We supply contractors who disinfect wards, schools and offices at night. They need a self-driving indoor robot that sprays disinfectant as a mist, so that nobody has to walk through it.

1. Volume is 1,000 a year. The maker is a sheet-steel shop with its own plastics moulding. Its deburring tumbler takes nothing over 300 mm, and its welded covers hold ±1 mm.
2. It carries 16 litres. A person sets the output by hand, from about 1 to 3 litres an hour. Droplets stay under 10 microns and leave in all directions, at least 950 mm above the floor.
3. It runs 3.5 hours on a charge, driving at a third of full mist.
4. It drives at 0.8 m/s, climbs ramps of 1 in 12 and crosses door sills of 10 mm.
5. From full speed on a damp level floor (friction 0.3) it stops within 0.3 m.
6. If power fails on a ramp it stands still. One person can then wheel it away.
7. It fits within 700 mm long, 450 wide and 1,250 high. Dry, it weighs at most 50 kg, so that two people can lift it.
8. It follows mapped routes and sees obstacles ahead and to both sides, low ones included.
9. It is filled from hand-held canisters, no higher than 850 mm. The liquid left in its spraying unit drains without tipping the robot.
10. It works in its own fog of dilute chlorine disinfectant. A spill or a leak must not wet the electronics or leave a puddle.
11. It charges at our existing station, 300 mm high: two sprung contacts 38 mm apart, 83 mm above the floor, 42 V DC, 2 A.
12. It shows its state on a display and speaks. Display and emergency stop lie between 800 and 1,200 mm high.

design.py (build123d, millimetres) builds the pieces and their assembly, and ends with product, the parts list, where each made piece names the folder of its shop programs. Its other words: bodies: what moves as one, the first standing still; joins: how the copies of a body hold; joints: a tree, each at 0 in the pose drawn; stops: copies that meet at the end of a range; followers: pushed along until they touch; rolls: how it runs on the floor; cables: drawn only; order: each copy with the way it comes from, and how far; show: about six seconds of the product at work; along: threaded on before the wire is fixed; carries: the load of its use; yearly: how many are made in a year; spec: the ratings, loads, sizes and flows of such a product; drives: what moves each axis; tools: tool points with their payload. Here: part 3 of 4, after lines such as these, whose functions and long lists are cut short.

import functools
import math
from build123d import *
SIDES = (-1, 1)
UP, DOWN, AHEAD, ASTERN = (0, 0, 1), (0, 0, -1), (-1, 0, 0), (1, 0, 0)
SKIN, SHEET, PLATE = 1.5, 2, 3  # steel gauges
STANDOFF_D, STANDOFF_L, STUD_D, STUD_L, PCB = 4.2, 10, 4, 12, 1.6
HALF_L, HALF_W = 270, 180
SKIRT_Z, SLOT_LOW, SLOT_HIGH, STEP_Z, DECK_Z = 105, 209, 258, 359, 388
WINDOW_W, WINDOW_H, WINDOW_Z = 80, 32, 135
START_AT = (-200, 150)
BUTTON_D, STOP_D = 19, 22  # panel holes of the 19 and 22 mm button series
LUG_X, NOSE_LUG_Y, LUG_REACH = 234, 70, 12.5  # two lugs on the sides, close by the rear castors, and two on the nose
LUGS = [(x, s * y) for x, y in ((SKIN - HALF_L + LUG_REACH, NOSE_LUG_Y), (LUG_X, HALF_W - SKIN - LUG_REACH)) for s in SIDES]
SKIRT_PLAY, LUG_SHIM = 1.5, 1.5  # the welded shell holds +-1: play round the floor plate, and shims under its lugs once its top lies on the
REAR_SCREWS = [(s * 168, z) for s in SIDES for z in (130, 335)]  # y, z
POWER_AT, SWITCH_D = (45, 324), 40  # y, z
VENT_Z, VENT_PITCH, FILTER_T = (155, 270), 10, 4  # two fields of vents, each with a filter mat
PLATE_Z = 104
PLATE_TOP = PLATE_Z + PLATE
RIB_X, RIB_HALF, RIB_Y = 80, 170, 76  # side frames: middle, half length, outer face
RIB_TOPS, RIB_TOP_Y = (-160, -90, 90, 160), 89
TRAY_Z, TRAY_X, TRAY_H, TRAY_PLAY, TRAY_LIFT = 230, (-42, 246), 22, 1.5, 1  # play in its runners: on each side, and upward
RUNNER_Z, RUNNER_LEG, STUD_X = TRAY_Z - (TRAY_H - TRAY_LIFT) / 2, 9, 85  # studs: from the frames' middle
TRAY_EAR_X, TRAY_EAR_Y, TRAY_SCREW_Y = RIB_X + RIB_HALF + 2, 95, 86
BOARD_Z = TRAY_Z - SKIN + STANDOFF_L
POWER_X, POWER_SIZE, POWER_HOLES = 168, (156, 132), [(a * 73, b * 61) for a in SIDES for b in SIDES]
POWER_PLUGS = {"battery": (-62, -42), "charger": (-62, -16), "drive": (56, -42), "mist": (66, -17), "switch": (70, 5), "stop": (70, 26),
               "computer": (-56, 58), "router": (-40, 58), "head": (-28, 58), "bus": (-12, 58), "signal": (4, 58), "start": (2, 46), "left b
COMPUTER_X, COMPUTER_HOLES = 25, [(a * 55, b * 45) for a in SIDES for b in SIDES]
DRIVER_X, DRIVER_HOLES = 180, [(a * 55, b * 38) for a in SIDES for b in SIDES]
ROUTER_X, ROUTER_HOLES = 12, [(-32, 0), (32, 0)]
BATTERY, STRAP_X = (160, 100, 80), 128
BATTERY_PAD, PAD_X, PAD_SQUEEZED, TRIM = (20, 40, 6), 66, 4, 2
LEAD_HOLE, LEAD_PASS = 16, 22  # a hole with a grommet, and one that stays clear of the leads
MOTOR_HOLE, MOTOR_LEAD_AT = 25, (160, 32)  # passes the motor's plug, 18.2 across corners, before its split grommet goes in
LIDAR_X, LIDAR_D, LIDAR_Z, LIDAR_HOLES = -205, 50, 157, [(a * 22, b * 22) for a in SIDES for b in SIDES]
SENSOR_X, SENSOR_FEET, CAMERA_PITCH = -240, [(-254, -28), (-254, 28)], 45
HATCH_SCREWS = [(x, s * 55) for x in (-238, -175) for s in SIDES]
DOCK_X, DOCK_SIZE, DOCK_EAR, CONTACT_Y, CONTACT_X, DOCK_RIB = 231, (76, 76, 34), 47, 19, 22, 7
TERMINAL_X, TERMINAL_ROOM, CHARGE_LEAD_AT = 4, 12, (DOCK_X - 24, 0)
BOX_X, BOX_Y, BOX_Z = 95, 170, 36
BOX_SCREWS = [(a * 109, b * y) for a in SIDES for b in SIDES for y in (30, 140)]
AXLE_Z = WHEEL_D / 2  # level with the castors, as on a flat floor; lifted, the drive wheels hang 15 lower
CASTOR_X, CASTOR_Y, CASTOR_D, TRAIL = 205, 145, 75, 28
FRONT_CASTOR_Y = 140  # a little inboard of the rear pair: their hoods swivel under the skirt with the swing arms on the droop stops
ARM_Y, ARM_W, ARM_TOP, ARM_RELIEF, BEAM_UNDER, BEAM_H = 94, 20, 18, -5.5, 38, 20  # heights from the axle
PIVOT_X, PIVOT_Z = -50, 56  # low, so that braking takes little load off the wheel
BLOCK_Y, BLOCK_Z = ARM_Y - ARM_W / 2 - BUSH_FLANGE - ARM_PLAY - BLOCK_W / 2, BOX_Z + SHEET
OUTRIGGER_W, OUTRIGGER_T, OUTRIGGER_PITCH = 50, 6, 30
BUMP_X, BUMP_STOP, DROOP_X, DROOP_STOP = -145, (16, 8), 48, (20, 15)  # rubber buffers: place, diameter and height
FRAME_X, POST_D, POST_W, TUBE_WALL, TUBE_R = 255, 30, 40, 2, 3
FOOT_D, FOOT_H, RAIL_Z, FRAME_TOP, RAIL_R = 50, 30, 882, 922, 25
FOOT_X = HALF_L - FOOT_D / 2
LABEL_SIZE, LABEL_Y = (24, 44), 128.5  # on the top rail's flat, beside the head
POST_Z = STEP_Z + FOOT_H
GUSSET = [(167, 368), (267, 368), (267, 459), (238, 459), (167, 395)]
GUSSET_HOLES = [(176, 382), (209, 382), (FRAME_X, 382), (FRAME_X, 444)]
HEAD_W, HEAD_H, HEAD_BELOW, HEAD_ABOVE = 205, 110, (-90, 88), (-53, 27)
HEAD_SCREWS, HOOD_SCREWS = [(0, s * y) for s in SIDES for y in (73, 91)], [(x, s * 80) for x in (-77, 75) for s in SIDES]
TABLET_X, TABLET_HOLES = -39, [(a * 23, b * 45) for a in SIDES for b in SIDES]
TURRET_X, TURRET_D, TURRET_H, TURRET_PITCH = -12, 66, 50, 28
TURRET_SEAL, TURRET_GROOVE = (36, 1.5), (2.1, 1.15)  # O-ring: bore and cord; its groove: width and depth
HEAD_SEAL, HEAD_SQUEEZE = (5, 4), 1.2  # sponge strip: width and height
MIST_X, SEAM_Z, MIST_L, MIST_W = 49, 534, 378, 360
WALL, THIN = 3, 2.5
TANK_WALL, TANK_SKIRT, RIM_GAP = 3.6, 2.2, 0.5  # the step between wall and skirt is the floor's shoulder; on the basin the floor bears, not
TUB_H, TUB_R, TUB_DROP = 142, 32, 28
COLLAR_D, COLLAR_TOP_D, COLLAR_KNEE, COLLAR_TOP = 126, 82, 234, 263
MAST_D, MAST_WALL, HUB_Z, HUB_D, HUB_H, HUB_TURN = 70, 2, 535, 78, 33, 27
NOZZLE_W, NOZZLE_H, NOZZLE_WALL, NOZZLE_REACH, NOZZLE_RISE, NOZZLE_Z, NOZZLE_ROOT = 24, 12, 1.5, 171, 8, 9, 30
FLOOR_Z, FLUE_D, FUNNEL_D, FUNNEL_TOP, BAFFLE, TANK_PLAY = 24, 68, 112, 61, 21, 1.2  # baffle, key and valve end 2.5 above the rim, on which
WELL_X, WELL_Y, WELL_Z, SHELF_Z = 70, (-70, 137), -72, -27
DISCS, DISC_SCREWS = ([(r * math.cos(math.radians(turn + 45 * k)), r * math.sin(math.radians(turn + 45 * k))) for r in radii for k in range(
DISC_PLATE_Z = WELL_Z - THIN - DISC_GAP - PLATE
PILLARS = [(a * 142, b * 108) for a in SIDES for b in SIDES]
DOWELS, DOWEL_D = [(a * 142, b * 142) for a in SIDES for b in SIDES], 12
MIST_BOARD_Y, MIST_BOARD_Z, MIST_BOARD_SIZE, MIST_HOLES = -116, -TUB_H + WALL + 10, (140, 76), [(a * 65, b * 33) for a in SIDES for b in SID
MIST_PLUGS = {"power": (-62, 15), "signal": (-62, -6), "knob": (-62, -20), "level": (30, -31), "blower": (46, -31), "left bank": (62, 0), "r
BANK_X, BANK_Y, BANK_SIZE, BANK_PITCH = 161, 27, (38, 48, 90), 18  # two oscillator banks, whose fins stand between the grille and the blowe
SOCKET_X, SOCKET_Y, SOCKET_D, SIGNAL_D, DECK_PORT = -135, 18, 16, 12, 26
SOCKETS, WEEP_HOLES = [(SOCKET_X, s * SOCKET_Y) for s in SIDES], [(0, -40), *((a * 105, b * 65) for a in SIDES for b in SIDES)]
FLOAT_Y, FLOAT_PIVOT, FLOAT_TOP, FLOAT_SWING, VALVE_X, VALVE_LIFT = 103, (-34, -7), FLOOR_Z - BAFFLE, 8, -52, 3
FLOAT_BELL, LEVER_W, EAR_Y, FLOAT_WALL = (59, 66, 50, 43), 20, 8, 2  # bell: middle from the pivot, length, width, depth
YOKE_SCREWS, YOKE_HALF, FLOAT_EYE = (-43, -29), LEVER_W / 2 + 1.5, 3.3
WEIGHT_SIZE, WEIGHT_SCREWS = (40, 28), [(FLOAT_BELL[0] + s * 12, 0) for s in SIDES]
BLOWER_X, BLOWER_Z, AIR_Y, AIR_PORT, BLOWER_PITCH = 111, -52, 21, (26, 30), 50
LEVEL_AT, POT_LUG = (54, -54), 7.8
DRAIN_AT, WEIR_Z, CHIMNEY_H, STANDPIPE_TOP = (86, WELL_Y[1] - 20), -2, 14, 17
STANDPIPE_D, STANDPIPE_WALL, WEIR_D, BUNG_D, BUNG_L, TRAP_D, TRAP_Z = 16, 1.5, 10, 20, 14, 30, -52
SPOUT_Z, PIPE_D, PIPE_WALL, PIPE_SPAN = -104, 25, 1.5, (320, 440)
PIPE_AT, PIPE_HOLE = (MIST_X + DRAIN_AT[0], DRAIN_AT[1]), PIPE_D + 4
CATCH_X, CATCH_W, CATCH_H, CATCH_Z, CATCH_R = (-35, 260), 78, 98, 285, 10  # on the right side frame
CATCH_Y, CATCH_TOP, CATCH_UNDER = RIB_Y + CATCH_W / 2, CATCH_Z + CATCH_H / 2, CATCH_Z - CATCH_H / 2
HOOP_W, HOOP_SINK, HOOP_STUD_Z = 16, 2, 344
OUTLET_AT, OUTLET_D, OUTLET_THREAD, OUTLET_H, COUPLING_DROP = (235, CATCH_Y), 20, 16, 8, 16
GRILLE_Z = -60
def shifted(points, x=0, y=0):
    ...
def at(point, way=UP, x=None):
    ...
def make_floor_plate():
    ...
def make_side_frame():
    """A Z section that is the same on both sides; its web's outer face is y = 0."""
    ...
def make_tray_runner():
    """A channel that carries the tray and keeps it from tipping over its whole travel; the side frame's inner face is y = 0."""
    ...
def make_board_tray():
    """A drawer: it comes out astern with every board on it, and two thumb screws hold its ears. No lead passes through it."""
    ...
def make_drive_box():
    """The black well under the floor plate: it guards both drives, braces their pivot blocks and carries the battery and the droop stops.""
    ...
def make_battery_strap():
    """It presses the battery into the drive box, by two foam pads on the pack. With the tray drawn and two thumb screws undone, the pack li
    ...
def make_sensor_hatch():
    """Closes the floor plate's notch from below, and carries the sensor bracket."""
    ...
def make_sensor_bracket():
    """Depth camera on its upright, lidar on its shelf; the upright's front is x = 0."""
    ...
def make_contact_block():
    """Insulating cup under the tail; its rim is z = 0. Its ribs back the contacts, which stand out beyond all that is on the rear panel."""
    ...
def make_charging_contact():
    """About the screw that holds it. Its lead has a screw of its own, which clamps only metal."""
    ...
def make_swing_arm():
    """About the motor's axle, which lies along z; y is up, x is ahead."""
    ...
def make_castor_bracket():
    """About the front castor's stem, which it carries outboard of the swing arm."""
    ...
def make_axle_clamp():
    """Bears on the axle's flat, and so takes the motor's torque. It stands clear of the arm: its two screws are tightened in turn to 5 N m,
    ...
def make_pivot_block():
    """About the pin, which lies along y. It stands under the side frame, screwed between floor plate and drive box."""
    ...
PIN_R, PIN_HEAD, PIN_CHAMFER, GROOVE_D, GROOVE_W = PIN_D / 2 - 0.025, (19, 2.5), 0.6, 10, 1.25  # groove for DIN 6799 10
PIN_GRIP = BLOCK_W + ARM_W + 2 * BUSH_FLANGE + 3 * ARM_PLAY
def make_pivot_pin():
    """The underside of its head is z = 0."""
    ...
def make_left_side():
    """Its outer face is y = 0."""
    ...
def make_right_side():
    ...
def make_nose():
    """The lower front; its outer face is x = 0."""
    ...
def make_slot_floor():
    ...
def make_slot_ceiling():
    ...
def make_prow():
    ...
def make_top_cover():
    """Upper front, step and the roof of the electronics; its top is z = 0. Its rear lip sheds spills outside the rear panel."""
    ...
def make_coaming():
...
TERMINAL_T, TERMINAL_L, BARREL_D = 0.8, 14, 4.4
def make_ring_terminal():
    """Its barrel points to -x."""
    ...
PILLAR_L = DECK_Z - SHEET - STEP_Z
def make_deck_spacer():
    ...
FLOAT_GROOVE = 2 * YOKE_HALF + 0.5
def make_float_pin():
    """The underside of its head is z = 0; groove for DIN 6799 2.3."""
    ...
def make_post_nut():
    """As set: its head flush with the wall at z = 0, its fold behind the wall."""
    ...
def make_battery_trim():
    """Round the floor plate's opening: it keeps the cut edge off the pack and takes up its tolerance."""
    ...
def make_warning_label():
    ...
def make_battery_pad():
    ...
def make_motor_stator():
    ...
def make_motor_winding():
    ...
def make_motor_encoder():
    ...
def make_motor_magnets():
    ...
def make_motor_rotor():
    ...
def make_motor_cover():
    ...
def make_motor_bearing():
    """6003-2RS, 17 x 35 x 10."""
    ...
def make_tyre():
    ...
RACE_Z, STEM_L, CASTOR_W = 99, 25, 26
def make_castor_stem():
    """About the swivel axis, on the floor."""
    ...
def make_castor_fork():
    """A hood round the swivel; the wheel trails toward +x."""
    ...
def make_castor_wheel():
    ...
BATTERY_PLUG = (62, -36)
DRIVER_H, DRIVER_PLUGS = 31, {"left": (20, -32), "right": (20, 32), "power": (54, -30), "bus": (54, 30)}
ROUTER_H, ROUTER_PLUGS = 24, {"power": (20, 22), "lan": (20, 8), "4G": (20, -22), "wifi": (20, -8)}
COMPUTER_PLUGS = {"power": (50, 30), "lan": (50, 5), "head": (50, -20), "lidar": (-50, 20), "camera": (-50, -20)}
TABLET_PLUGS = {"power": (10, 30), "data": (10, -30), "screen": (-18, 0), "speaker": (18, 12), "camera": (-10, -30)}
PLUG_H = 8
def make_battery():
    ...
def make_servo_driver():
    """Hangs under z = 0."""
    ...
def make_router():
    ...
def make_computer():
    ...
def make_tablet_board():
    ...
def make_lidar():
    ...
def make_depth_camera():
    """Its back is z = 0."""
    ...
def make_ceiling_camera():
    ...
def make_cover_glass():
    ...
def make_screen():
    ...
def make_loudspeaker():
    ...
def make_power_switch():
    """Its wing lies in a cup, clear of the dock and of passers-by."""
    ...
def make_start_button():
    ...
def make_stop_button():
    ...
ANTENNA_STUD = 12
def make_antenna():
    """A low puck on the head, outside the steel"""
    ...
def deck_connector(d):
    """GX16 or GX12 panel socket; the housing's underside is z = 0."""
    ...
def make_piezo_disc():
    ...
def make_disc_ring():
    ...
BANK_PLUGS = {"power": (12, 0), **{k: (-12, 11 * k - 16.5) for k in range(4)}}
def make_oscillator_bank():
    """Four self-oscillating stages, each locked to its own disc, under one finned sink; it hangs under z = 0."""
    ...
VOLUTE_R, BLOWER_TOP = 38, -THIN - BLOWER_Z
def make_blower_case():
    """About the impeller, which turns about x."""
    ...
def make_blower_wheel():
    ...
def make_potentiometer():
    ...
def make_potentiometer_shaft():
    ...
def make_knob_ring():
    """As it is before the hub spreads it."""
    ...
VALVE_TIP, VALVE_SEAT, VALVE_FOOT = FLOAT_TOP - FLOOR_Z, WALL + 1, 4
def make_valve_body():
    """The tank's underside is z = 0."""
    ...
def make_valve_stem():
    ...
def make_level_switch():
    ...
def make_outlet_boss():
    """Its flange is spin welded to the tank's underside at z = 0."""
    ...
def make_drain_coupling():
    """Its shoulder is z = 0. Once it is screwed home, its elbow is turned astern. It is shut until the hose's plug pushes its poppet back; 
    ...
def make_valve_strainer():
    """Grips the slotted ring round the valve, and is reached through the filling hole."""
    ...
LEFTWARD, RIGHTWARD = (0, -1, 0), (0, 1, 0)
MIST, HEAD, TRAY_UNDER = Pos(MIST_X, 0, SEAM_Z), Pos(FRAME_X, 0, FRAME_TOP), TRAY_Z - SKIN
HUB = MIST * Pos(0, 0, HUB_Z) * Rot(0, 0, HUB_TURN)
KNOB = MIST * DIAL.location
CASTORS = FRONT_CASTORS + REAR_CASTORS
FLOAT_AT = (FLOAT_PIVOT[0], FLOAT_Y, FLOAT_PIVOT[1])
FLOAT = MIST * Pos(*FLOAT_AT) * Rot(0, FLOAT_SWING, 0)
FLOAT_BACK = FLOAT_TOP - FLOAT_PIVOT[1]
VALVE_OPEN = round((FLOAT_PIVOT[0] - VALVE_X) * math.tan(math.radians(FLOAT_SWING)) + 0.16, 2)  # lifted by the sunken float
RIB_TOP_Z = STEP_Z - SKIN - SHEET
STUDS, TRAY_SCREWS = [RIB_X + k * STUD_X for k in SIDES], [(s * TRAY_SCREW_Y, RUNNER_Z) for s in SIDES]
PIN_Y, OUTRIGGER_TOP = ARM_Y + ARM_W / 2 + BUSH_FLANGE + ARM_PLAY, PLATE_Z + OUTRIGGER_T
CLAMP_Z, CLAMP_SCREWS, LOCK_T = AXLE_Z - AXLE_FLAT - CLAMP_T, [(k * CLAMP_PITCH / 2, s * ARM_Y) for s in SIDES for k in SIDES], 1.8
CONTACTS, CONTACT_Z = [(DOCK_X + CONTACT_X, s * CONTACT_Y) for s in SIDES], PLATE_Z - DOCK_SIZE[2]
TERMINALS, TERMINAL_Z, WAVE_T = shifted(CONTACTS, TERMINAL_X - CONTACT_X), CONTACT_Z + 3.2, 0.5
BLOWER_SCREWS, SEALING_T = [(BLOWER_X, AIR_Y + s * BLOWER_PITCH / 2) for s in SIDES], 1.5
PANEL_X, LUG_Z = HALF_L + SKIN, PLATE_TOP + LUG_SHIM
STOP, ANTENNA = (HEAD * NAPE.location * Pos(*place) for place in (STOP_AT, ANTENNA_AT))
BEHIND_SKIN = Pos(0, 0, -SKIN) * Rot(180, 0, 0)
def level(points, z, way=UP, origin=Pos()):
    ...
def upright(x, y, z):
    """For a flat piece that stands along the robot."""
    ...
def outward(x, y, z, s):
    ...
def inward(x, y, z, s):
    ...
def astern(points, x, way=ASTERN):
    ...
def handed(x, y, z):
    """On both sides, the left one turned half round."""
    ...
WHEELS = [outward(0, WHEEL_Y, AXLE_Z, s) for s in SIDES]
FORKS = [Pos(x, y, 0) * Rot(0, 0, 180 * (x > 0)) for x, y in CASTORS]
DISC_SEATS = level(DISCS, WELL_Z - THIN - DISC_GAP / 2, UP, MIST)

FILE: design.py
PLACES = {
    "Side frame": handed(RIB_X, RIB_Y, PLATE_TOP),
    "Tray runner": [Pos(0, s * (RIB_Y - SHEET), RUNNER_Z) * Rot(90 - 90 * s, 0, 0) for s in SIDES],
    "Tank hoop": level([(x, RIB_Y) for x in STUDS], CATCH_Z),
    "Pivot block": handed(PIVOT_X, BLOCK_Y, PIVOT_Z),
    "Swing arm": [at((0, s * ARM_Y, AXLE_Z), RIGHTWARD, AHEAD) for s in SIDES],
    "Castor bracket": handed(-CASTOR_X, FRONT_CASTOR_Y, PLATE_Z),
    "Axle clamp": level([(0, s * ARM_Y) for s in SIDES], CLAMP_Z),
    "Pivot pin": [inward(PIVOT_X, PIN_Y, PIVOT_Z, s) for s in SIDES],
    "Pivot bush": [outward(PIVOT_X, k * s * ARM_Y + ARM_W / 2, PIVOT_Z, k) for s in SIDES for k in SIDES],
    "Pin clip": [inward(PIVOT_X, PIN_Y - PIN_GRIP - 0.02, PIVOT_Z, s) for s in SIDES],
    "Bump stop": level([(BUMP_X, s * ARM_Y) for s in SIDES], PLATE_TOP, DOWN),
    "Droop stop": level([(DROOP_X, s * ARM_Y) for s in SIDES], BLOCK_Z, DOWN),
    "Motor bearing": [wheel * Pos(0, 0, k * 14) for wheel in WHEELS for k in SIDES],
    "Castor wheel": [fork * upright(TRAIL, 0, CASTOR_D / 2) for fork in FORKS],
    "Charging contact": level(CONTACTS, CONTACT_Z),
    "Shell lug": [Pos(SKIN - HALF_L, s * NOSE_LUG_Y, LUG_Z) * Rot(0, 0, -90) for s in SIDES] + [Pos(LUG_X, s * (HALF_W - SKIN), LUG_Z) * Rot(0, 0, 90 + 90 * s) for s in SIDES],
    "Vent filter": astern([(0, z) for z in VENT_Z], HALF_L),
    "Head seal": [HEAD * upright(0, s * (HEAD_W / 2 - 0.5 - SKIN) + HEAD_SEAL[0] * (s < 0), 0) for s in SIDES],
    "Deck cheek": [upright(0, y, STEP_Z) for y in (SHEET - HALF_W, HALF_W)],
    "Foot cap": [upright(FOOT_X, y, STEP_Z + FOOT_H / 2) for y in (SHEET - HALF_W, HALF_W)],
    "Post": handed(FRAME_X, HALF_W - POST_W / 2, POST_Z),
    "Gusset": [upright(GUSSET[0][0], y, GUSSET[0][1]) for y in (-HALF_W, HALF_W + SHEET)],
    "Dowel foot": level(DOWELS, -TUB_H, DOWN, MIST),
    "Tank lid": [MIST * Pos(0, 0, LID_Z) * Rot(0, 0, turn) for turn in (0, 180)],
    "Nozzle": [HUB * nozzle_plane(k).offset(NOZZLE_ROOT).location for k in range(4)],
    "Tube seal": [MIST * Pos(0, 0, z) for z in (COLLAR_TOP + SEAL_AT, HUB_Z - SEAL_AT)],
    "Battery pad": level([(s * PAD_X, 0) for s in SIDES], BOX_Z + SHEET + BATTERY[2]),
    "Oscillator bank": level([(BANK_X, s * BANK_Y) for s in SIDES], -THIN, UP, MIST),
    "Bank screw": level(BANK_SCREWS, SEALING_T, UP, MIST),
    "Sealing washer": level(BANK_SCREWS + PILLARS, 0, UP, MIST),
    "Blower washer": level(BLOWER_SCREWS, 0, UP, MIST),
    "Foot plug": level(FOOT_SCREWS, POST_Z - TUBE_WALL),
    "Runner stud": [outward(x, RIB_Y - SHEET - SKIN, RUNNER_Z, s) for s in SIDES for x in STUDS],
    "Hoop stud": [outward(x, RIB_Y - SHEET, HOOP_STUD_Z, 1) for x in STUDS],
    "Runner nut": [outward(x, RIB_Y, RUNNER_Z, -1) for x in STUDS],
    "Hoop nut": [outward(x, RIB_Y + SKIN, z, 1) for x in STUDS for z in (RUNNER_Z, HOOP_STUD_Z)],
    "Motor grommet": level(MOTOR_HOLES, PLATE_Z),
    "Deck grommet": level(shifted(SOCKETS, MIST_X), DECK_Z - SHEET),
    "Deck spacer": level(DECK_SCREWS, STEP_Z),
    "Tray standoff": level(TRAY_STANDOFFS, TRAY_UNDER),
    "Head standoff": level(shifted(TABLET_HOLES, TABLET_X), 0, UP, HEAD),
    "Box nut": level(BOX_SCREWS, PLATE_TOP),
    "Frame nut": level(RIB_SCREWS, PLATE_Z, DOWN),
    "Strap nut": level(STRAP_SCREWS, PLATE_Z, DOWN),
    "Block nut": level(DOCK_SCREWS, PLATE_TOP),
    "Hatch nut": level(HATCH_SCREWS, PLATE_TOP),
    "Top nut": level([(RIB_X + x, s * RIB_TOP_Y) for s in SIDES for x in RIB_TOPS], RIB_TOP_Z, DOWN),
    "Tray nut": astern(TRAY_SCREWS, TRAY_EAR_X, AHEAD),
    "Bracket nut": level(SENSOR_FEET, PLATE_Z + SHEET),
    "Lug nut": level(LUGS, LUG_Z + SHEET),
    "Lug shim": level(LUGS, PLATE_TOP),
    "Panel nut": astern(REAR_SCREWS, HALF_L - SKIN, AHEAD),
    "Gusset nut": [inward(x, HALF_W - SHEET, z, s) for s in SIDES for x, z in GUSSET_HOLES[:3]],
    "Post nut": [outward(FRAME_X, HALF_W, GUSSET_HOLES[3][1], s) for s in SIDES],
    "Rail nut": level(HEAD_SCREWS, -SKIN, DOWN, HEAD),
    "Warning label": level([(FRAME_X, s * LABEL_Y) for s in SIDES], FRAME_TOP),
    "Hood nut": level(HOOD_SCREWS, 2 * SKIN, UP, HEAD),
    "Castor washer": level(FRONT_CASTORS, OUTRIGGER_TOP) + level(REAR_CASTORS, PLATE_TOP),
    "Castor nut": level(FRONT_CASTORS, OUTRIGGER_TOP + 2) + level(REAR_CASTORS, PLATE_TOP + 2),
    "Contact washer": level(CONTACTS, CONTACT_Z + WALL),
    "Contact nut": level(CONTACTS, CONTACT_Z + WALL + 1),
    "Terminal screw": level(TERMINALS, CONTACT_Z - SKIN, DOWN),
    "Terminal nut": level(TERMINALS, CONTACT_Z),
    "Ring terminal": level(TERMINALS, TERMINAL_Z),
    "Terminal washer": level(TERMINALS, TERMINAL_Z + TERMINAL_T),
    "Terminal top nut": level(TERMINALS, TERMINAL_Z + TERMINAL_T + WAVE_T),
    "Box screw": level(BOX_SCREWS, PLATE_Z - SHEET, DOWN),
    "Upper pivot screw": level(PIVOT_SCREWS, PLATE_TOP + SHEET),
    "Lower pivot screw": level(PIVOT_SCREWS, BOX_Z, DOWN),
    "Castor screw": level([(k * OUTRIGGER_PITCH / 2 - CASTOR_X, s * ARM_Y) for s in SIDES for k in SIDES], PLATE_Z, DOWN),
    "Frame screw": level(RIB_SCREWS, PLATE_TOP + SHEET),
    "Strap screw": level(STRAP_SCREWS, PLATE_TOP + PLATE),
    "Block screw": level(DOCK_SCREWS, PLATE_Z - WALL, DOWN),
    "Contact screw": level(CONTACTS, CONTACT_Z - SKIN, DOWN),
    "Tray screw": astern(TRAY_SCREWS, TRAY_EAR_X + 2 * SKIN),
    "Clamp washer": level(CLAMP_SCREWS, CLAMP_Z, DOWN),
    "Clamp screw": level(CLAMP_SCREWS, CLAMP_Z - LOCK_T, DOWN),
    "Unit screw": level(TRAY_UNITS, TRAY_Z),
    "Board screw": level(TRAY_STANDOFFS, BOARD_Z + PCB),
    "Bracket screw": level(SENSOR_FEET, PLATE_Z - SHEET, DOWN),
    "Hatch screw": level(HATCH_SCREWS, PLATE_Z - SHEET, DOWN),
    "Lidar screw": level(shifted(LIDAR_HOLES, LIDAR_X), LIDAR_Z - SHEET, DOWN),
    "Camera screw": astern([(s * CAMERA_PITCH / 2, WINDOW_Z) for s in SIDES], SENSOR_X + SHEET),
    "Lug screw": level(LUGS, PLATE_Z, DOWN),
    "Panel screw": astern(REAR_SCREWS, PANEL_X),
    "Deck screw": level(DECK_SCREWS, DECK_Z),
    "Foot screw": level(FOOT_SCREWS, STEP_Z + TUBE_WALL),
    "Gusset screw": [outward(x, HALF_W + SHEET, z, s) for s in SIDES for x, z in GUSSET_HOLES[:3]],
    "Post screw": [outward(FRAME_X, HALF_W + SHEET, GUSSET_HOLES[3][1], s) for s in SIDES],
    "Head screw": level(HEAD_SCREWS, SKIN, UP, HEAD),
    "Tablet screw": level(shifted(TABLET_HOLES, TABLET_X), STANDOFF_L + PCB, UP, HEAD),
    "Turret screw": level([(TURRET_X, s * TURRET_PITCH / 2) for s in SIDES], HEAD_H - SKIN, DOWN, HEAD),
    "Hood screw": level(HOOD_SCREWS, 0, DOWN, HEAD),
    "Dowel screw": level(DOWELS, WALL - TUB_H, UP, MIST),
    "Mist board screw": level(MIST_BOSSES, MIST_BOARD_Z + PCB, UP, MIST),
    "Disc screw": level(DISC_SCREWS, DISC_PLATE_Z, DOWN, MIST),
    "Yoke screw": level([(x, FLOAT_Y) for x in YOKE_SCREWS], SHELF_Z + 1, UP, MIST),
    "Weight screw": level(WEIGHT_SCREWS, FLOAT_BACK + SHEET, UP, FLOAT),

    "Blower screw": level(BLOWER_SCREWS, SEALING_T, UP, MIST),
    "Basin screw": level(PILLARS, SEALING_T, UP, MIST),
}


def copies(part, places):
    return [place * part for place in (PLACES[places] if isinstance(places, str) else places)]


if __name__ == "__main__":
    assembly = Compound(children=[
        Pos(0, 0, PLATE_Z) * make_floor_plate(),  # Floor plate-1
        *copies(make_side_frame(), "Side frame"),  # Side frame
        *copies(make_tray_runner(), "Tray runner"),  # Tray runner
        Pos(0, 0, TRAY_Z) * make_board_tray(),  # Board tray-1
        Pos(0, 0, BOX_Z) * make_drive_box(),  # Drive box-1
        Pos(0, 0, PLATE_TOP) * make_battery_strap(),  # Battery strap-1
        *copies(make_battery_pad(), "Battery pad"),  # Battery pad
        Pos(0, 0, PLATE_Z) * make_battery_trim(),  # Battery trim-1
        Pos(0, 0, PLATE_Z - SHEET) * make_sensor_hatch(),  # Sensor hatch-1
        Pos(SENSOR_X, 0, PLATE_Z) * make_sensor_bracket(),  # Sensor bracket-1
        Pos(DOCK_X, 0, PLATE_Z) * make_contact_block(),  # Contact block-1
        *copies(make_charging_contact(), "Charging contact"),  # Charging contact
        *copies(make_ring_terminal(), "Ring terminal"),  # Ring terminal
        *copies(make_pivot_block(), "Pivot block"),  # Pivot block
        *copies(make_swing_arm(), "Swing arm"),  # Swing arm
        *copies(make_castor_bracket(), "Castor bracket"),  # Castor bracket
        *copies(make_axle_clamp(), "Axle clamp"),  # Axle clamp
        *copies(make_pivot_pin(), "Pivot pin"),  # Pivot pin
        *copies(make_pivot_bush(), "Pivot bush"),  # Pivot bush
        *copies(e_clip(GROOVE_D, 20, 1.2), "Pin clip"),  # Pin clip
        *copies(rubber_foot(*BUMP_STOP), "Bump stop"),  # Bump stop
        *copies(rubber_foot(*DROOP_STOP), "Droop stop"),  # Droop stop
        *copies(make_motor_stator(), WHEELS),  # Motor stator
        *copies(make_motor_winding(), WHEELS),  # Motor winding
        *copies(make_motor_encoder(), WHEELS),  # Motor encoder
        *copies(make_motor_magnets(), WHEELS),  # Motor magnets
        *copies(make_motor_rotor(), WHEELS),  # Motor rotor
        *copies(make_motor_cover(), WHEELS),  # Motor cover
        *copies(make_motor_bearing(), "Motor bearing"),  # Motor bearing
        *copies(make_tyre(), WHEELS),  # Tyre
        *copies(make_castor_stem(), level(CASTORS, 0)),  # Castor stem
        *copies(make_castor_fork(), FORKS),  # Castor fork
        *copies(make_castor_wheel(), "Castor wheel"),  # Castor wheel
        Pos(0, 0, BOX_Z + SHEET) * make_battery(),  # Battery-1
        Pos(DRIVER_X, 0, TRAY_UNDER) * make_servo_driver(),  # Servo driver-1
        Pos(ROUTER_X, 0, TRAY_UNDER) * make_router(),  # Router-1
        Pos(COMPUTER_X, 0, BOARD_Z) * make_computer(),  # Computer-1
        Pos(POWER_X, 0, BOARD_Z) * make_power_board(),  # Power board-1
        Pos(LIDAR_X, 0, LIDAR_Z) * make_lidar(),  # Lidar-1
        at((SENSOR_X, 0, WINDOW_Z), AHEAD, LEFTWARD) * make_depth_camera(),  # Depth camera-1
        Pos(0, -HALF_W, 0) * make_left_side(),  # Left side-1
        Pos(0, HALF_W, 0) * make_right_side(),  # Right side-1
        Pos(-HALF_L, 0, SKIRT_Z) * make_nose(),  # Nose-1
        Pos(0, 0, SLOT_LOW - SKIN) * make_slot_floor(),  # Slot floor-1
        Pos(0, 0, SLOT_LOW) * make_prow(),  # Prow-1
        Pos(0, 0, SLOT_HIGH) * make_slot_ceiling(),  # Slot ceiling-1
        Pos(0, 0, STEP_Z) * make_top_cover(),  # Top cover-1
        Pos(MIST_X + SOCKET_X, 0, STEP_Z) * make_coaming(),  # Coaming-1
        *copies(make_shell_lug(), "Shell lug"),  # Shell lug
        *copies(ring(6.4, 16, LUG_SHIM), "Lug shim"),  # Lug shim
        at((SKIN - HALF_L, 0, WINDOW_Z), ASTERN, (0, 1, 0)) * make_front_window(),  # Front window-1
        Pos(*START_AT, STEP_Z) * make_start_button(),  # Start button-1
        astern(O, HALF_L)[0] * make_rear_panel(),  # Rear panel-1
        *copies(filter_mat(146, 50), "Vent filter"),  # Vent filter
        STOP * make_stop_button(),  # Stop button-1
        astern([POWER_AT], PANEL_X)[0] * make_power_switch(),  # Power switch-1
        ANTENNA * make_antenna(),  # Antenna-1
        Pos(0, 0, DECK_Z) * make_deck(),  # Deck-1
        *copies(make_deck_cheek(), "Deck cheek"),  # Deck cheek
        *copies(make_deck_spacer(), "Deck spacer"),  # Deck spacer
        Pos(MIST_X + SOCKET_X, 0, DECK_Z) * make_port_seal(),  # Port seal-1
        Pos(*PIPE_AT, PIPE_SPAN[0]) * make_drain_pipe(),  # Drain pipe-1
        Pos(0, CATCH_Y, CATCH_Z) * make_catch_tank(),  # Catch tank-1
        *copies(make_tank_hoop(), "Tank hoop"),  # Tank hoop
        Pos(*OUTLET_AT, CATCH_UNDER) * make_outlet_boss(),  # Outlet boss-1
        Pos(*OUTLET_AT, CATCH_UNDER - OUTLET_H) * make_drain_coupling(),  # Drain coupling-1
        Pos(FOOT_X, 0, STEP_Z + FOOT_H / 2) * make_frame_foot(),  # Frame foot-1
        *copies(make_foot_cap(), "Foot cap"),  # Foot cap
        *copies(make_post(), "Post"),  # Post
        Pos(FRAME_X, 0, POST_Z) * make_middle_post(),  # Middle post-1
        Pos(FRAME_X, 0, RAIL_Z) * make_top_rail(),  # Top rail-1
        Pos(FRAME_X, 0, RAIL_Z) * make_rail_cap(),  # Rail cap-1
        *copies(make_gusset(), "Gusset"),  # Gusset
        *copies(make_warning_label(), "Warning label"),  # Warning label
        HEAD * make_head_base(),  # Head base-1
        HEAD * make_hood(),  # Hood-1
        *copies(make_head_seal(), "Head seal"),  # Head seal
        HEAD * FACE.location * make_cover_glass(),  # Cover glass-1
        HEAD * FACE.location * Pos(0, 1, -SKIN) * make_screen(),  # Screen-1
        HEAD * NAPE.location * Pos(0, 0, -SKIN) * make_loudspeaker(),  # Loudspeaker-1
        HEAD * Pos(TABLET_X, 0, STANDOFF_L) * make_tablet_board(),  # Tablet board-1
        HEAD * Pos(TURRET_X, 0, HEAD_H) * make_camera_turret(),  # Camera turret-1
        HEAD * Pos(TURRET_X, 0, HEAD_H + TURRET_GROOVE[1] / 2) * o_ring(*TURRET_SEAL),  # Turret seal-1
        HEAD * Pos(TURRET_X, 0, HEAD_H + THIN) * make_ceiling_camera(),  # Ceiling camera-1
        HEAD * Pos(TURRET_X, 0, HEAD_H + TURRET_H - SHEET) * make_turret_window(),  # Turret window-1
        MIST * make_atomizer_housing(),  # Atomizer housing-1
        MIST * wall_plane(1, GRILLE_Z).offset(-WALL).location * filter_mat(136, 86),  # Intake filter-1
        *copies(make_dowel_foot(), "Dowel foot"),  # Dowel foot
        MIST * Pos(*SOCKETS[0], -TUB_H) * deck_connector(SOCKET_D),  # Deck connector-1
        MIST * Pos(*SOCKETS[1], -TUB_H) * deck_connector(SIGNAL_D),  # Signal connector-1
        MIST * Pos(0, MIST_BOARD_Y, MIST_BOARD_Z) * make_mist_board(),  # Mist board-1
        KNOB * make_knob_panel(),  # Knob panel-1
        KNOB * make_potentiometer(),  # Potentiometer-1
        KNOB * make_potentiometer_shaft(),  # Potentiometer shaft-1
        KNOB * hex_nut(7, 10, 2),  # Potentiometer nut-1
        KNOB * Pos(0, 0, KNOB_GAP) * make_knob(),  # Knob-1
        KNOB * Pos(0, 0, KNOB_GAP + KNOB_HUB_Z + 0.3) * make_knob_ring(),  # Knob ring-1
        MIST * make_basin(),  # Basin-1
        MIST * make_chamber_seal(),  # Chamber seal-1
        MIST * Pos(*DRAIN_AT, WELL_Z - BUNG_L) * make_standpipe(),  # Standpipe-1
        MIST * Pos(*DRAIN_AT, WELL_Z - BUNG_L) * ring(STANDPIPE_D - 0.2, BUNG_D + 0.4, BUNG_L),  # Standpipe bung-1
        MIST * Pos(*DRAIN_AT, STANDPIPE_TOP) * make_standpipe_hood(),  # Standpipe hood-1
        *copies(make_oscillator_bank(), "Oscillator bank"),  # Oscillator bank
        *copies(make_piezo_disc(), DISC_SEATS),  # Piezo disc
        *copies(make_disc_ring(), DISC_SEATS),  # Disc ring
        MIST * Pos(0, 0, DISC_PLATE_Z) * make_disc_plate(),  # Disc plate-1
        MIST * Pos(*LEVEL_AT, WELL_Z) * make_level_switch(),  # Level switch-1
        MIST * Pos(*LEVEL_AT, WELL_Z - THIN - 4) * hex_nut(8, 13, 4),  # Level nut-1
        MIST * Pos(BLOWER_X, 0, BLOWER_Z) * make_blower_case(),  # Blower case-1
        MIST * at((BLOWER_X, 0, BLOWER_Z), ASTERN) * make_blower_wheel(),  # Blower wheel-1
        MIST * Pos(*FLOAT_AT) * make_float_yoke(),  # Float yoke-1
        FLOAT * make_float_lever(),  # Float lever-1
        FLOAT * Pos(FLOAT_BELL[0], 0, FLOAT_BACK) * make_float_weight(),  # Float weight-1
        MIST * outward(FLOAT_AT[0], FLOAT_Y - YOKE_HALF, FLOAT_AT[2], 1) * make_float_pin(),  # Float pin-1
        MIST * outward(FLOAT_AT[0], FLOAT_Y - YOKE_HALF + FLOAT_GROOVE + 0.02, FLOAT_AT[2], 1) * Rot(0, 0, 180) * e_clip(2.3, 6, 0.6),  # Float clip-1
        MIST * make_tank_shell(),  # Tank shell-1
        MIST * make_tank_floor(),  # Tank floor-1
        MIST * GAUGE.location * Pos(0, 0, -TANK_WALL) * make_level_window(),  # Level window-1
        MIST * Pos(VALVE_X, FLOAT_Y, FLOOR_Z) * make_valve_body(),  # Valve body-1
        MIST * Pos(VALVE_X, FLOAT_Y, FLOOR_Z + VALVE_OPEN) * make_valve_stem(),  # Valve stem-1
        MIST * Pos(VALVE_X, FLOAT_Y, FLOOR_Z + WALL) * make_valve_strainer(),  # Valve strainer-1
        *copies(make_tank_lid(), "Tank lid"),  # Tank lid
        MIST * Pos(0, 0, LID_Z) * make_collar(),  # Collar-1
        MIST * Pos(0, 0, COLLAR_TOP) * make_mist_tube(),  # Mist tube-1
        *copies(o_ring(SEAL_BORE), "Tube seal"),  # Tube seal
        MIST * Pos(0, 0, LID_Z - FLUE_SEAL_AT) * o_ring(FLUE_SEAL_BORE),  # Flue seal-1
        HUB * make_nozzle_hub(),  # Nozzle hub-1
        HUB * Pos(0, 0, HUB_H - HUB_CAP) * make_hub_cap(),  # Hub cap-1
        *copies(make_nozzle(), "Nozzle"),  # Nozzle
        Pos(*CHARGE_LEAD_AT, PLATE_Z) * grommet(LEAD_HOLE, PLATE, 7),  # Floor grommet-1
        *copies(grommet(MOTOR_HOLE, PLATE, 7), "Motor grommet"),  # Motor grommet
        *copies(grommet(DECK_PORT, SHEET, 21), "Deck grommet"),  # Deck grommet
        Pos(*PIPE_AT, CATCH_TOP - WALL) * grommet(PIPE_HOLE, WALL, PIPE_D - 0.4),  # Lower pipe grommet-1
        Pos(*PIPE_AT, STEP_Z - SKIN) * grommet(PIPE_HOLE, SKIN, PIPE_D - 0.4),  # Upper pipe grommet-1
        Pos(FRAME_X, 0, STEP_Z - SKIN) * grommet(LEAD_HOLE, SKIN + TUBE_WALL, 11),  # Foot grommet-1
        *copies(grommet(ACCESS_D, TUBE_WALL, 0), "Foot plug"),  # Foot plug
        HEAD * Pos(0, 0, -SKIN) * grommet(LEAD_HOLE, 2 * SKIN, 11),  # Head grommet-1
        *copies(ring(3, STANDOFF_D, STANDOFF_L), "Tray standoff"),  # Tray standoff
        *copies(ring(3, STANDOFF_D, STANDOFF_L), "Head standoff"),  # Head standoff
        *copies(clinch_stud(), "Runner stud"),  # Runner stud
        *copies(clinch_stud(), "Hoop stud"),  # Hoop stud
        *copies(make_post_nut(), "Post nut"),  # Post nut
        *copies(clinch_nut(6), "Box nut"),  # Box nut
        *copies(clinch_nut(5), "Frame nut"),  # Frame nut
        *copies(clinch_nut(4), "Strap nut"),  # Strap nut
        *copies(clinch_nut(4), "Block nut"),  # Block nut
        *copies(clinch_nut(4), "Hatch nut"),  # Hatch nut
        *copies(clinch_nut(5), "Top nut"),  # Top nut
        *copies(clinch_nut(4), "Tray nut"),  # Tray nut
        *copies(clinch_nut(4), "Bracket nut"),  # Bracket nut
        *copies(clinch_nut(5), "Lug nut"),  # Lug nut
        *copies(clinch_nut(4), "Panel nut"),  # Panel nut
        *copies(clinch_nut(4), "Gusset nut"),  # Gusset nut
        *copies(clinch_nut(5), "Rail nut"),  # Rail nut
        *copies(clinch_nut(3), "Hood nut"),  # Hood nut
        *copies(ring(6.5, 10.8, LOCK_T), "Clamp washer"),  # Clamp washer
        *copies(ring(10.5, 20, 2), "Castor washer"),  # Castor washer
        *copies(ring(4.3, 12, 1), "Contact washer"),  # Contact washer
        *copies(ring(4.3, 9, WAVE_T), "Terminal washer"),  # Terminal washer
        *copies(ring(4.3, 12, SEALING_T), "Sealing washer"),  # Sealing washer
        *copies(ring(3.1, 9, SEALING_T), "Blower washer"),  # Blower washer
        *copies(hex_nut(10, 16, 8.4, 2.6), "Castor nut"),  # Castor nut
        *copies(hex_nut(4, 7, 3.2, 1.8), "Contact nut"),  # Contact nut
        *copies(hex_nut(4, 7, 3.2, 1.8), "Runner nut"),  # Runner nut
        *copies(hex_nut(4, 7, 3.2, 1.8), "Hoop nut"),  # Hoop nut
        *copies(hex_nut(4, 7, 3.2), "Terminal nut"),  # Terminal nut
        *copies(hex_nut(4, 7, 3.2), "Terminal top nut"),  # Terminal top nut
        level([START_AT], STEP_Z - SKIN, DOWN)[0] * hex_nut(BUTTON_D, 22, 3),  # Button nut-1
        astern([POWER_AT], HALF_L, AHEAD)[0] * hex_nut(SWITCH_D, 46, 5),  # Switch nut-1
        STOP * BEHIND_SKIN * hex_nut(STOP_D, 27, 5),  # Stop nut-1
        ANTENNA * BEHIND_SKIN * hex_nut(12, 16, 4),  # Antenna nut-1
        MIST * Pos(*SOCKETS[0], WALL - TUB_H) * hex_nut(SOCKET_D, 19, 3),  # Connector nut-1
        MIST * Pos(*SOCKETS[1], WALL - TUB_H) * hex_nut(SIGNAL_D, 15, 3),  # Signal nut-1
        *copies(button_screw(6, 12), "Box screw"),  # Box screw
        *copies(button_screw(6, 16), "Upper pivot screw"),  # Upper pivot screw
        *copies(button_screw(6, 12), "Lower pivot screw"),  # Lower pivot screw
        *copies(button_screw(6, 20), "Castor screw"),  # Castor screw
        *copies(button_screw(5, 10), "Frame screw"),  # Frame screw
        *copies(thumb_screw(), "Strap screw"),  # Strap screw
        *copies(button_screw(4, 10), "Block screw"),  # Block screw
        *copies(button_screw(4, 12), "Contact screw"),  # Contact screw
        *copies(button_screw(4, 12), "Terminal screw"),  # Terminal screw
        *copies(thumb_screw(), "Tray screw"),  # Tray screw
        *copies(button_screw(4, 8), "Unit screw"),  # Unit screw
        *copies(button_screw(3, 6), "Board screw"),  # Board screw
        *copies(button_screw(4, 8), "Bracket screw"),  # Bracket screw
        *copies(button_screw(4, 8), "Hatch screw"),  # Hatch screw
        *copies(button_screw(3, 8), "Lidar screw"),  # Lidar screw
        *copies(button_screw(3, 8), "Camera screw"),  # Camera screw
        *copies(button_screw(5, 12), "Lug screw"),  # Lug screw
        *copies(button_screw(4, 8), "Panel screw"),  # Panel screw
        *copies(button_screw(5, 10), "Deck screw"),  # Deck screw
        *copies(button_screw(5, 10), "Foot screw"),  # Foot screw
        *copies(button_screw(4, 8), "Gusset screw"),  # Gusset screw
        *copies(button_screw(4, 12), "Post screw"),  # Post screw
        *copies(button_screw(5, 8), "Head screw"),  # Head screw
        *copies(button_screw(3, 6), "Tablet screw"),  # Tablet screw
        *copies(button_screw(3, 10), "Turret screw"),  # Turret screw
        *copies(button_screw(3, 6), "Hood screw"),  # Hood screw
        *copies(button_screw(5, 16), "Dowel screw"),  # Dowel screw
        *copies(button_screw(3, 10), "Blower screw"),  # Blower screw
        *copies(button_screw(4, 10), "Bank screw"),  # Bank screw
        *copies(cap_screw(6, 25), "Clamp screw"),  # Clamp screw
        *copies(tapping_screw(2.9, 9.5), "Mist board screw"),  # Mist board screw
        *copies(tapping_screw(3.5, 13), "Disc screw"),  # Disc screw
        *copies(tapping_screw(2.9, 9.5), "Yoke screw"),  # Yoke screw
        *copies(tapping_screw(2.9, 9.5), "Weight screw"),  # Weight screw
        *copies(tapping_screw(4.2, 13), "Basin screw"),  # Basin screw
    ])


# ---------------------------------------------------------------- the product

WHITE, BLACK, ZINC = "white paint", "black paint", "zinc steel"
MADE = {
    ("mild steel S235", BLACK): ["Floor plate", "Sensor hatch", "Drive box", "Castor bracket"],
    ("mild steel S235", ZINC): ["Pivot block", "Axle clamp"],
    ("steel DC01", ZINC): ["Side frame", "Tray runner", "Board tray", "Battery strap", "Sensor bracket", "Tank hoop"],
    ("steel DC01", WHITE): ["Left side", "Right side", "Nose", "Slot floor", "Prow", "Slot ceiling", "Top cover", "Shell lug", "Rear panel", "Deck", "Deck cheek", "Foot cap", "Top rail", "Rail cap", "Head base", "Hood"],
    ("mild steel S235", WHITE): ["Frame foot", "Post", "Middle post", "Coaming"],
    ("steel DC01", "#c9c9d2 paint"): ["Gusset"],
    ("stainless steel 303", "stainless steel"): ["Pivot pin"],
    ("stainless steel 316", "stainless steel"): ["Float yoke", "Float weight"],
    ("aluminium 6061-T6", BLACK): ["Swing arm"],
    ("aluminium 5052-H32", "aluminium"): ["Disc plate"],
    ("brass C260", "nickel"): ["Charging contact"],
    ("acetal (POM)", "black plastic"): ["Dowel foot"],
    ("HDPE", "white plastic"): ["Catch tank"],
    ("ABS V0", "black plastic"): ["Contact block"],
    ("ABS V0", "white plastic"): ["Atomizer housing"],
    ("ABS", "white plastic"): ["Camera turret", "Knob"],
    ("PP", "white plastic"): ["Tank shell", "Tank floor", "Tank lid", "Collar", "Nozzle hub", "Hub cap", "Nozzle", "Float lever", "Standpipe", "Standpipe hood"],
    ("PP", "dark grey plastic"): ["Basin"],
    ("PP", "#202226 plastic"): ["Level window"],
    ("PVC", "white plastic"): ["Mist tube"],
    ("PVC", "dark grey plastic"): ["Drain pipe"],
    ("acrylic", "#18181c plastic"): ["Front window", "Knob panel"],
    ("acrylic", "clear"): ["Turret window"],
    ("FR4", "green"): ["Power board", "Mist board"],
}
STANDARD = {  # machine screws without a lock washer or lock nut are bought with a locking patch, DIN 267-28
    "CLINCH M3": ["Hood nut"], "CLINCH M4": ["Strap nut", "Block nut", "Hatch nut", "Tray nut", "Bracket nut", "Panel nut", "Gusset nut"],
    "CLINCH M5": ["Frame nut", "Top nut", "Lug nut", "Rail nut"], "CLINCH M6": ["Box nut"], "STANDOFF M3x10": ["Tray standoff", "Head standoff"], "STUD M4x12": ["Runner stud", "Hoop stud"],
    "ISO7380 M3x6": ["Board screw", "Tablet screw", "Hood screw"], "ISO7380 M3x8": ["Lidar screw", "Camera screw"], "ISO7380 M3x10": ["Turret screw", "Blower screw"],
    "ISO7380 M4x8": ["Unit screw", "Bracket screw", "Hatch screw", "Panel screw", "Gusset screw"], "ISO7380 M4x10": ["Block screw", "Bank screw"], "ISO7380 M4x12": ["Contact screw", "Terminal screw", "Post screw"],
    "ISO7380 M5x8": ["Head screw"], "ISO7380 M5x10": ["Frame screw", "Deck screw", "Foot screw"], "ISO7380 M5x12": ["Lug screw"], "ISO7380 M5x16": ["Dowel screw"],
    "ISO7380 M6x12": ["Box screw", "Lower pivot screw"], "ISO7380 M6x16": ["Upper pivot screw"], "ISO7380 M6x20": ["Castor screw"], "ISO4762 M6x25": ["Clamp screw"],
    "TAPPING 2.9x9.5": ["Mist board screw", "Yoke screw", "Weight screw"], "TAPPING 3.5x13": ["Disc screw"], "TAPPING 4.2x13": ["Basin screw"],
    "ISO7089 M10": ["Castor washer"], "ISO7040 M10": ["Castor nut"], "ISO10511 M4": ["Contact nut", "Runner nut", "Hoop nut"], "ISO4032 M4": ["Terminal nut", "Terminal top nut"], "DIN137 M4": ["Terminal washer"], "ISO4035 M8": ["Level nut"],
    "ORING 61.5x2.5": ["Tube seal"], "ORING 64x2.5": ["Flue seal"], "ORING 36x1.5": ["Turret seal"], "DIN6799 10": ["Pin clip"], "DIN6799 2.3": ["Float clip"], "FOOT 16x8": ["Bump stop"], "FOOT 20x15": ["Droop stop"],
}


def thread(d, pitch, z, male=True, places=O):
    return [{"male": male, "d": d, "pitch": pitch, "from": [x, y, z[0]], "to": [x, y, z[1]]} for x, y in places]


def unit(name, finish, material, grams, threads=None):
    return {"bought": name, "finish": finish, "material": material, "grams": grams, **({"threads": threads} if threads else {})}


MOTOR = "hub servo motor 6.5 inch 24-48 V 350 W, 6 N m rated, 18 N m peak, 4096 count encoder, IP65"
CASTOR, POT = "swivel castor 75 mm with M10 stem, 60 kg", "potentiometer 10 k with 6 mm D shaft and friction"
BLOWER, VALVE, DISC = "radial blower 75 x 30 with brushless motor 12 V 4 W, flanged outlet", "tank valve M16 with FKM seals and a 0.15 N spring", "ultrasonic atomizing disc 20 mm 1.7 MHz 25 W in silicone ring"
PLASTIC = "black plastic"
BOUGHT = {
    "Motor stator": unit(MOTOR, "steel", "steel", 800), "Motor winding": unit(MOTOR, "copper", "copper", 400), "Motor encoder": unit(MOTOR, "green plastic", "FR4", 10),
    "Motor magnets": unit(MOTOR, "nickel", "steel", 170), "Motor rotor": unit(MOTOR, BLACK, "steel", 1000), "Motor cover": unit(MOTOR, BLACK, "aluminium", 140),
    "Motor bearing": unit(MOTOR, "steel", "steel", 40), "Tyre": unit(MOTOR, "black rubber", "rubber", 420),
    "Castor stem": unit(CASTOR, "blackened steel", "steel", 110, thread(10, 1.5, (PLATE_Z, PLATE_Z + STEM_L))), "Castor fork": unit(CASTOR, PLASTIC, "PA6-GF30", 140), "Castor wheel": unit(CASTOR, "#222222 plastic", "PA6", 100),
    "Pivot bush": unit("flanged polymer plain bearing 14 x 16 x 10", "dark grey plastic", "PA6", 1),
    "Battery": unit("lithium-ion battery 10S4P 36 V 14 Ah with protection board, thermistor and lifting loop", PLASTIC, "ABS", 2400),
    "Servo driver": unit("two-channel hub servo driver 24-48 V, 15 A rated, 30 A peak, RS485, stop input, isolated 12 V enable input", BLACK, "aluminium", 430, thread(4, 0.7, (0, -9), False, DRIVER_HOLES)),
    "Router": unit("4G and Wi-Fi router 12 V 4 W", "dark grey paint", "aluminium", 190, thread(4, 0.7, (0, -9), False, ROUTER_HOLES)),
    "Computer": unit("navigation computer 12 V 15 W with heat sink and inertial sensor, conformally coated", "#1d5c38 plastic", "FR4", 260),
    "Tablet board": unit("quad-core display computer 12 V 5 W with audio amplifier, conformally coated", "#1d5c38 plastic", "FR4", 55),
    "Lidar": unit("2D lidar 905 nm, 20 m, 270 degrees, 12 V 2 W", PLASTIC, "PC", 190, thread(3, 0.5, (0, 8), False, LIDAR_HOLES)),
    "Depth camera": unit("depth camera USB 5 V 2 W", PLASTIC, "aluminium", 70, thread(3, 0.5, (0, 8), False, [(s * CAMERA_PITCH / 2, 0) for s in SIDES])),
    "Ceiling camera": unit("infrared camera USB 5 V 1 W", PLASTIC, "aluminium", 45, thread(3, 0.5, (0, 8), False, [(0, s * TURRET_PITCH / 2) for s in SIDES])),
    "Cover glass": unit("toughened cover glass 205 x 112 x 2 with adhesive tape", "#c4eef6 plastic", "glass", 115),
    "Screen": unit("7 inch IPS display 1024 x 600, 2 W, with adhesive gasket", "steel", "glass", 110),
    "Loudspeaker": unit("waterproof loudspeaker 40 mm 4 ohm 3 W with adhesive gasket", PLASTIC, "ABS", 25),
    "Start button": unit("green push button 19 mm, 24 V 2 A", "#b9c9bd plastic", "stainless steel 304", 18, thread(BUTTON_D, 1, (0, -14))),
    "Power switch": unit("rotary cam switch PUSH-OFF-ON with recessed wing, five poles, 48 V 16 A, IP65", PLASTIC, "PA6", 70, thread(SWITCH_D, 1.5, (0, -16))),
    "Switch nut": unit("serrated panel nut M40 x 1.5", PLASTIC, "PA6", 4, thread(SWITCH_D, 1.5, (0, 5), False)),
    "Stop button": unit("emergency stop button 22 mm, latching, two normally closed contacts, 24 V 3 A", "#c8201a plastic", "PA6", 45, thread(STOP_D, 1.5, (0, -14))),
    "Antenna": unit("4G and Wi-Fi puck antenna 46 x 15 with M12 stud and two SMA leads", PLASTIC, "ABS", 45, thread(12, 1, (0, -ANTENNA_STUD))),
    "Deck connector": unit("GX16 keyed panel connector with plug, 2 poles, 125 V 10 A", "nickel", "zinc", 22, thread(SOCKET_D, 1, (0, 9))),
    "Signal connector": unit("GX12 keyed panel connector with plug, 3 poles, 125 V 3 A", "nickel", "zinc", 12, thread(SIGNAL_D, 1, (0, 9))),
    "Oscillator bank": unit("four-channel self-oscillating atomizer driver 1.7 MHz, 30-48 V 3 A, potted on a heat sink with thermal cut-out", "aluminium", "aluminium", 170, thread(4, 0.7, (0, -8), False, BANK_HOLES)),
    "Piezo disc": unit(DISC, "#ddd8cc plastic", "ceramic", 3), "Disc ring": unit(DISC, "#dfe5ea plastic", "silicone", 2),
    "Blower case": unit(BLOWER, PLASTIC, "PBT-GF30", 70, thread(3, 0.5, (BLOWER_TOP, BLOWER_TOP - 6), False, [(0, AIR_Y + s * BLOWER_PITCH / 2) for s in SIDES])), "Blower wheel": unit(BLOWER, PLASTIC, "PBT-GF30", 25),
    "Potentiometer": unit(POT, "steel", "steel", 7, thread(7, 0.75, (-WALL, 5))), "Potentiometer shaft": unit(POT, "aluminium", "aluminium", 2),
    "Valve body": unit(VALVE, "grey plastic", "PP", 3, thread(VALVE_D, 1.5, (-VALVE_BOSS, VALVE_SEAT))), "Valve stem": unit(VALVE, PLASTIC, "PP", 1),
    "Level switch": unit("reed float switch M8 with two floats and seal, 50 V 0.5 A", "white plastic", "PP", 11, thread(8, 1.25, (0, -14))),
    "Outlet boss": unit("spin-weld boss M16 x 1.5", "white plastic", "HDPE", 3, thread(OUTLET_THREAD, 1.5, (-OUTLET_H, WALL), False)),
    "Drain coupling": unit("self-sealing swivel elbow hose coupling M16 x 1.5 with FKM seals, sold with its plug-in hose", "grey plastic", "PP", 18, thread(OUTLET_THREAD, 1.5, (0, 10))),
    "Intake filter": unit("washable mist filter mat 136 x 86 x 4 on self-adhesive hook tape", "black rubber", "foam", 2), "Vent filter": unit("washable mist filter mat 146 x 50 x 4 on self-adhesive hook tape", "black rubber", "foam", 1),
    "Head seal": unit("self-adhesive closed-cell EPDM sponge strip 5 x 4, 310 long", "light grey plastic", "foam", 1),
    "Sealing washer": unit("bonded sealing washer 4.3 x 12, stainless with FKM", "stainless steel", "stainless steel 316", 0.8), "Blower washer": unit("bonded sealing washer 3.1 x 9, stainless with FKM", "stainless steel", "stainless steel 316", 0.5),
    "Ring terminal": unit("tinned crimp ring terminal M4 for 1.5 mm2", "nickel", "copper", 0.8), "Contact washer": unit("large washer ISO 7093 4.3 x 12 x 1", ZINC, "steel", 0.8),
    "Valve strainer": unit("push-on strainer cap 22 with 0.3 mm gauze", "grey plastic", "PP", 2),
    "Standpipe bung": unit("silicone sleeve bung 16 x 20 x 14", "#dfe5ea plastic", "silicone", 2), "Chamber seal": unit("silicone edge seal, its lip 11.3 high free and 8.8 as fitted, for a wall of 2.2, 830 long", "#dfe5ea plastic", "silicone", 24),
    "Port seal": unit("self-adhesive closed-cell EPDM sponge strip 5 x 5.5, 190 long", "black rubber", "foam", 0.8),
    "Lower pipe grommet": unit("rubber grommet 29 x 3 for 25 mm pipe", "black rubber", "rubber EPDM", 2), "Upper pipe grommet": unit("rubber grommet 29 x 1.5 for 25 mm pipe", "black rubber", "rubber EPDM", 2),
    "Lug shim": unit("self-adhesive shim washer 6.4 x 16, 0.5 to 2.5 thick to suit", ZINC, "steel", 2), "Motor grommet": unit("split rubber grommet 25 x 3, gripping 7", "black rubber", "rubber EPDM", 4),
    **{name: unit("knurled thumb screw DIN 464 M4 x 10 with hexagon socket and locking patch", ZINC, "steel", 8, thread(4, 0.7, (0, -10))) for name in ("Tray screw", "Strap screw")},

    "Float pin": unit("headed pin 3 x 26 with groove", "stainless steel", "stainless steel 316", 1.6), "Knob ring": unit("knob compression ring, spring clip 9 x 3.5", "blackened steel", "spring steel", 0.4) | {"flexible": True},
    "Warning label": unit("self-adhesive warning label 44 x 24, do not lean on the rail", "yellow plastic", "PVC", 0.4),
    "Battery pad": unit("self-adhesive foam pad 40 x 20 x 6", "black rubber", "foam", 0.7), "Battery trim": unit("rubber edge trim for 3 mm sheet, 530 long", "black rubber", "rubber EPDM", 10),
    "Clamp washer": unit("wedge-lock washer pair M6", ZINC, "steel", 0.8),
    "Post nut": unit("flush blind rivet nut M4", ZINC, "steel", 1, thread(4, 0.7, (0, -9), False)) | {"set": True}, "Foot plug": unit("blind grommet 12 x 2", "white plastic", "rubber EPDM", 1),
    "Deck spacer": unit("hexagon spacer M5 x 27, male and female", ZINC, "steel", 11, thread(5, 0.8, (0, -8)) + thread(5, 0.8, (PILLAR_L, PILLAR_L - 11), False)),
    "Floor grommet": unit("split rubber grommet 16 x 3, gripping 7", "black rubber", "rubber EPDM", 1), "Deck grommet": unit("rubber grommet 26 x 2", "black rubber", "rubber EPDM", 2),
    "Foot grommet": unit("split rubber grommet 16 x 3.5, gripping a bundle of 11", "black rubber", "rubber EPDM", 1), "Head grommet": unit("split rubber grommet 16 x 3, gripping a bundle of 11", "black rubber", "rubber EPDM", 1),
    "Button nut": unit("panel nut M19 x 1", "nickel", "brass", 3, thread(BUTTON_D, 1, (0, 3), False)), "Stop nut": unit("panel nut M22 x 1.5", PLASTIC, "PA6", 2, thread(STOP_D, 1.5, (0, 5), False)),
    "Antenna nut": unit("panel nut M12 x 1", "nickel", "brass", 4, thread(12, 1, (0, 4), False)), "Connector nut": unit("panel nut M16 x 1", "nickel", "brass", 3, thread(SOCKET_D, 1, (0, 3), False)),
    "Potentiometer nut": unit("panel nut M7 x 0.75", ZINC, "steel", 1, thread(7, 0.75, (0, 2), False)), "Signal nut": unit("thin panel nut M12 x 1", "nickel", "brass", 2, thread(SIGNAL_D, 1, (0, 3), False)),
}
PIECES = {name: {"folder": name.lower().replace(" ", "_"), "material": material, "finish": finish} for (material, finish), names in MADE.items() for name in names}
PIECES |= {name: {"bought": size} for size, names in STANDARD.items() for name in names} | BOUGHT
for wet in ("Yoke screw", "Weight screw", "Blower screw", "Bank screw", "Basin screw", "Disc screw", "Float clip", "Level nut", "Gusset screw", "Post screw"):
    PIECES[wet] |= {"material": "stainless steel 316", "finish": "stainless steel"}
for live in ("Terminal screw", "Terminal nut", "Terminal top nut"):
    PIECES[live] |= {"material": "brass", "finish": "nickel"}
for wet in ("Tube seal", "Flue seal", "Turret seal"):
    PIECES[wet] |= {"material": "rubber FKM"}


def every(*names):
    return [f"{name}-{k + 1}" for name in names for k in range(len(PLACES.get(name, O)))]


def half(name, side):
    """The copies on the left (1) or on the right (2)."""
    names = every(name)
    return names[:len(names) // 2] if side == 1 else names[len(names) // 2:]


def put(names, way=UP, travel=20):
    return {"put": [names] if isinstance(names, str) else names, "from": list(way), "travel": travel}


def built(name, first, *steps):
    return {"group": name, "steps": [{"put": [first] if isinstance(first, str) else first}, *steps]}


def joined(names, other, how):
    return [[name, other, how] for name in names]


def mist(x, y, z):
    return (MIST_X + x, y, SEAM_Z + z)


def lead(d, finish, *corners, moving=None):
    """A cable from corner to corner, bent at a good three diameters; its first stretch may ride on a moving body."""
    points = [Vector(*p) for p in corners]
    ways = [(b - a).normalized() for a, b in zip(points, points[1:])]
    through = [(points[0], ways[0])]
    for p, a, b in zip(points[1:], ways, ways[1:]):
        reach = 3.2 * d * math.tan(math.radians(a.get_angle(b)) / 2)
        through += [(p - a * reach, a), (p + b * reach, b)]
    through.append((points[-1], ways[-1]))
    return {"d": d, "finish": finish, "through": [[moving if moving and k < 3 else "base", [round(v, 1) for v in p], [round(v, 3) for v in way]] for k, (p, way) in enumerate(through)]}


def arch(d, finish, start, z, *rest):
    """Straight out of its plug to height z, on by the corners, and straight into the last plug."""
    *corners, end = rest
    return lead(d, finish, start, (*start[:2], z), *corners, (*end[:2], corners[-1][2] if corners else z), end)


def flat(z, *corners):
    return [(x, y, z) for x, y in corners]


def power(plug, y=0):
    return (POWER_X + POWER_PLUGS[plug][0], POWER_PLUGS[plug][1] + y, BOARD_Z + PCB)


def driver(plug, y=0):
    return (DRIVER_X + DRIVER_PLUGS[plug][0], DRIVER_PLUGS[plug][1] + y, TRAY_UNDER - DRIVER_H - PLUG_H / 2)


def router(plug):
    return (ROUTER_X + ROUTER_PLUGS[plug][0], ROUTER_PLUGS[plug][1], TRAY_UNDER - ROUTER_H - PLUG_H / 2)


def computer(plug):
    return (COMPUTER_X + COMPUTER_PLUGS[plug][0], COMPUTER_PLUGS[plug][1], BOARD_Z + PCB + PLUG_H / 2)


def tablet(plug):
    return (FRAME_X + TABLET_X + TABLET_PLUGS[plug][0], TABLET_PLUGS[plug][1], FRAME_TOP + STANDOFF_L + PCB + PLUG_H / 2)


def mist_plug(plug):
    return mist(MIST_PLUGS[plug][0], MIST_BOARD_Y + MIST_PLUGS[plug][1], MIST_BOARD_Z + PCB)


def bank(s, plug):
    return mist(BANK_X + BANK_PLUGS[plug][0], s * BANK_Y + BANK_PLUGS[plug][1], -THIN - BANK_SIZE[2] - PLUG_H / 2)


def on_hood(face, v, depth, u=0):
    return tuple((HEAD * face.location * Pos(u, v, -depth)).position)


def bight(z, y, far, wide):
    """A service loop that lies in the bay beside the tray, out round the side frame's end and back."""
    return flat(z, (GAP_X, y), (far, y), (far, y + wide), (GAP_X, y + wide))


# Rails
#   36 V battery, fuse 20 A 58 V on the power board; charged at 42 V 2 A from the contacts through a diode, so that they stay dead.
#   36 V switched, by four MOSFETs that ramp it up and whose output the controller reads: servo driver (two cores of 2.5 mm2, 15 A) and mist board (fuse 10 A 58 V, 6 A at full mist).
#   12 V 5 A behind the power switch: navigation computer, router, display computer, stop circuit, brake relays; it cuts out under 27 V. 5 V: microcontroller and RS485.
#   12 V and 5 V on the mist board: blower, microcontroller.
# Stop
#   One contact of the stop button opens the servo driver's stop input: it brakes, from 0.8 m/s within 0.25 m. The other takes the switched rail off a second later.
#   Two relays short the motors' phases when they drop. Their coils and the driver's enable input hang on the 12 V, behind the stop's timer, and no motor or large capacitor feeds them:
#   on the power switch, a fuse or a flat battery the bridge goes off and they drop within 0.05 s, 0.04 m. The robot can then only creep, 0.15 m/s on a ramp of 1 in 12; like its kind it has no friction brake.
#   Turned past OFF to PUSH, the power switch opens both shorts by four poles of its own, so that a dead robot is wheeled away freely.
#   The driver is set to speed up at 0.5 m/s2 at most, and to 0.5 m/s on ramps; the nose of the full robot lifts at 2.
# Loads and inputs
#   Hub motors, their encoders and thermistors: servo driver, one 7 mm lead through each axle; a three-core lead from each motor's terminals to its relay. One RS485 bus links computer, driver and both boards.
#   Lidar and depth camera: navigation computer. Screen, loudspeaker and ceiling camera: display computer, by two leads up the middle post, beside the stop button's and the antenna's.
#   Stop button, power switch and start button: power board. Oscillator banks, blower, level switch and knob: mist board, by two deck connectors that can't be swapped. Four discs on each bank.
# Loops let the sensor hatch, the hood, the atomizer and its basin come far enough off to reach their plugs.
# On each board, plugs that fit each other's sockets have the same pins.
# The power board's and the servo driver's plugs are pulled by hand through the rear opening; the leads to the computer and the router have loops for the tray's whole travel.
RUBBER, GREY, RED, GAP_X = "black rubber", "grey plastic", "red plastic", 259
POLE_PAIR = ((-1, RED), (1, RUBBER))
CABLES = [
    *(arch(4, colour, (BATTERY_PLUG[0], BATTERY_PLUG[1] + s * 3.6, BOX_Z + SHEET + BATTERY[2] + PLUG_H / 2), 150, (100, -58 + s * 3.6, 150), (GAP_X, -58 + s * 3.6, 150), (GAP_X, -58 + s * 3.6, 288), power("battery", s * 3.6)) for s, colour in POLE_PAIR),
    *(lead(2.5, colour, *flat(TERMINAL_Z + BARREL_D / 2, *((DOCK_X + TERMINAL_X - TERMINAL_L - x, s * CONTACT_Y) for x in (0, 6)), (CHARGE_LEAD_AT[0], s * 2.2)), (CHARGE_LEAD_AT[0], s * 2.2, 135),
           (GAP_X, -18 + s * 2.5, 135), *flat(280, (GAP_X, -18 + s * 2.5), power("charger", s * 2.5)[:2]), power("charger", s * 2.5)) for s, colour in POLE_PAIR),
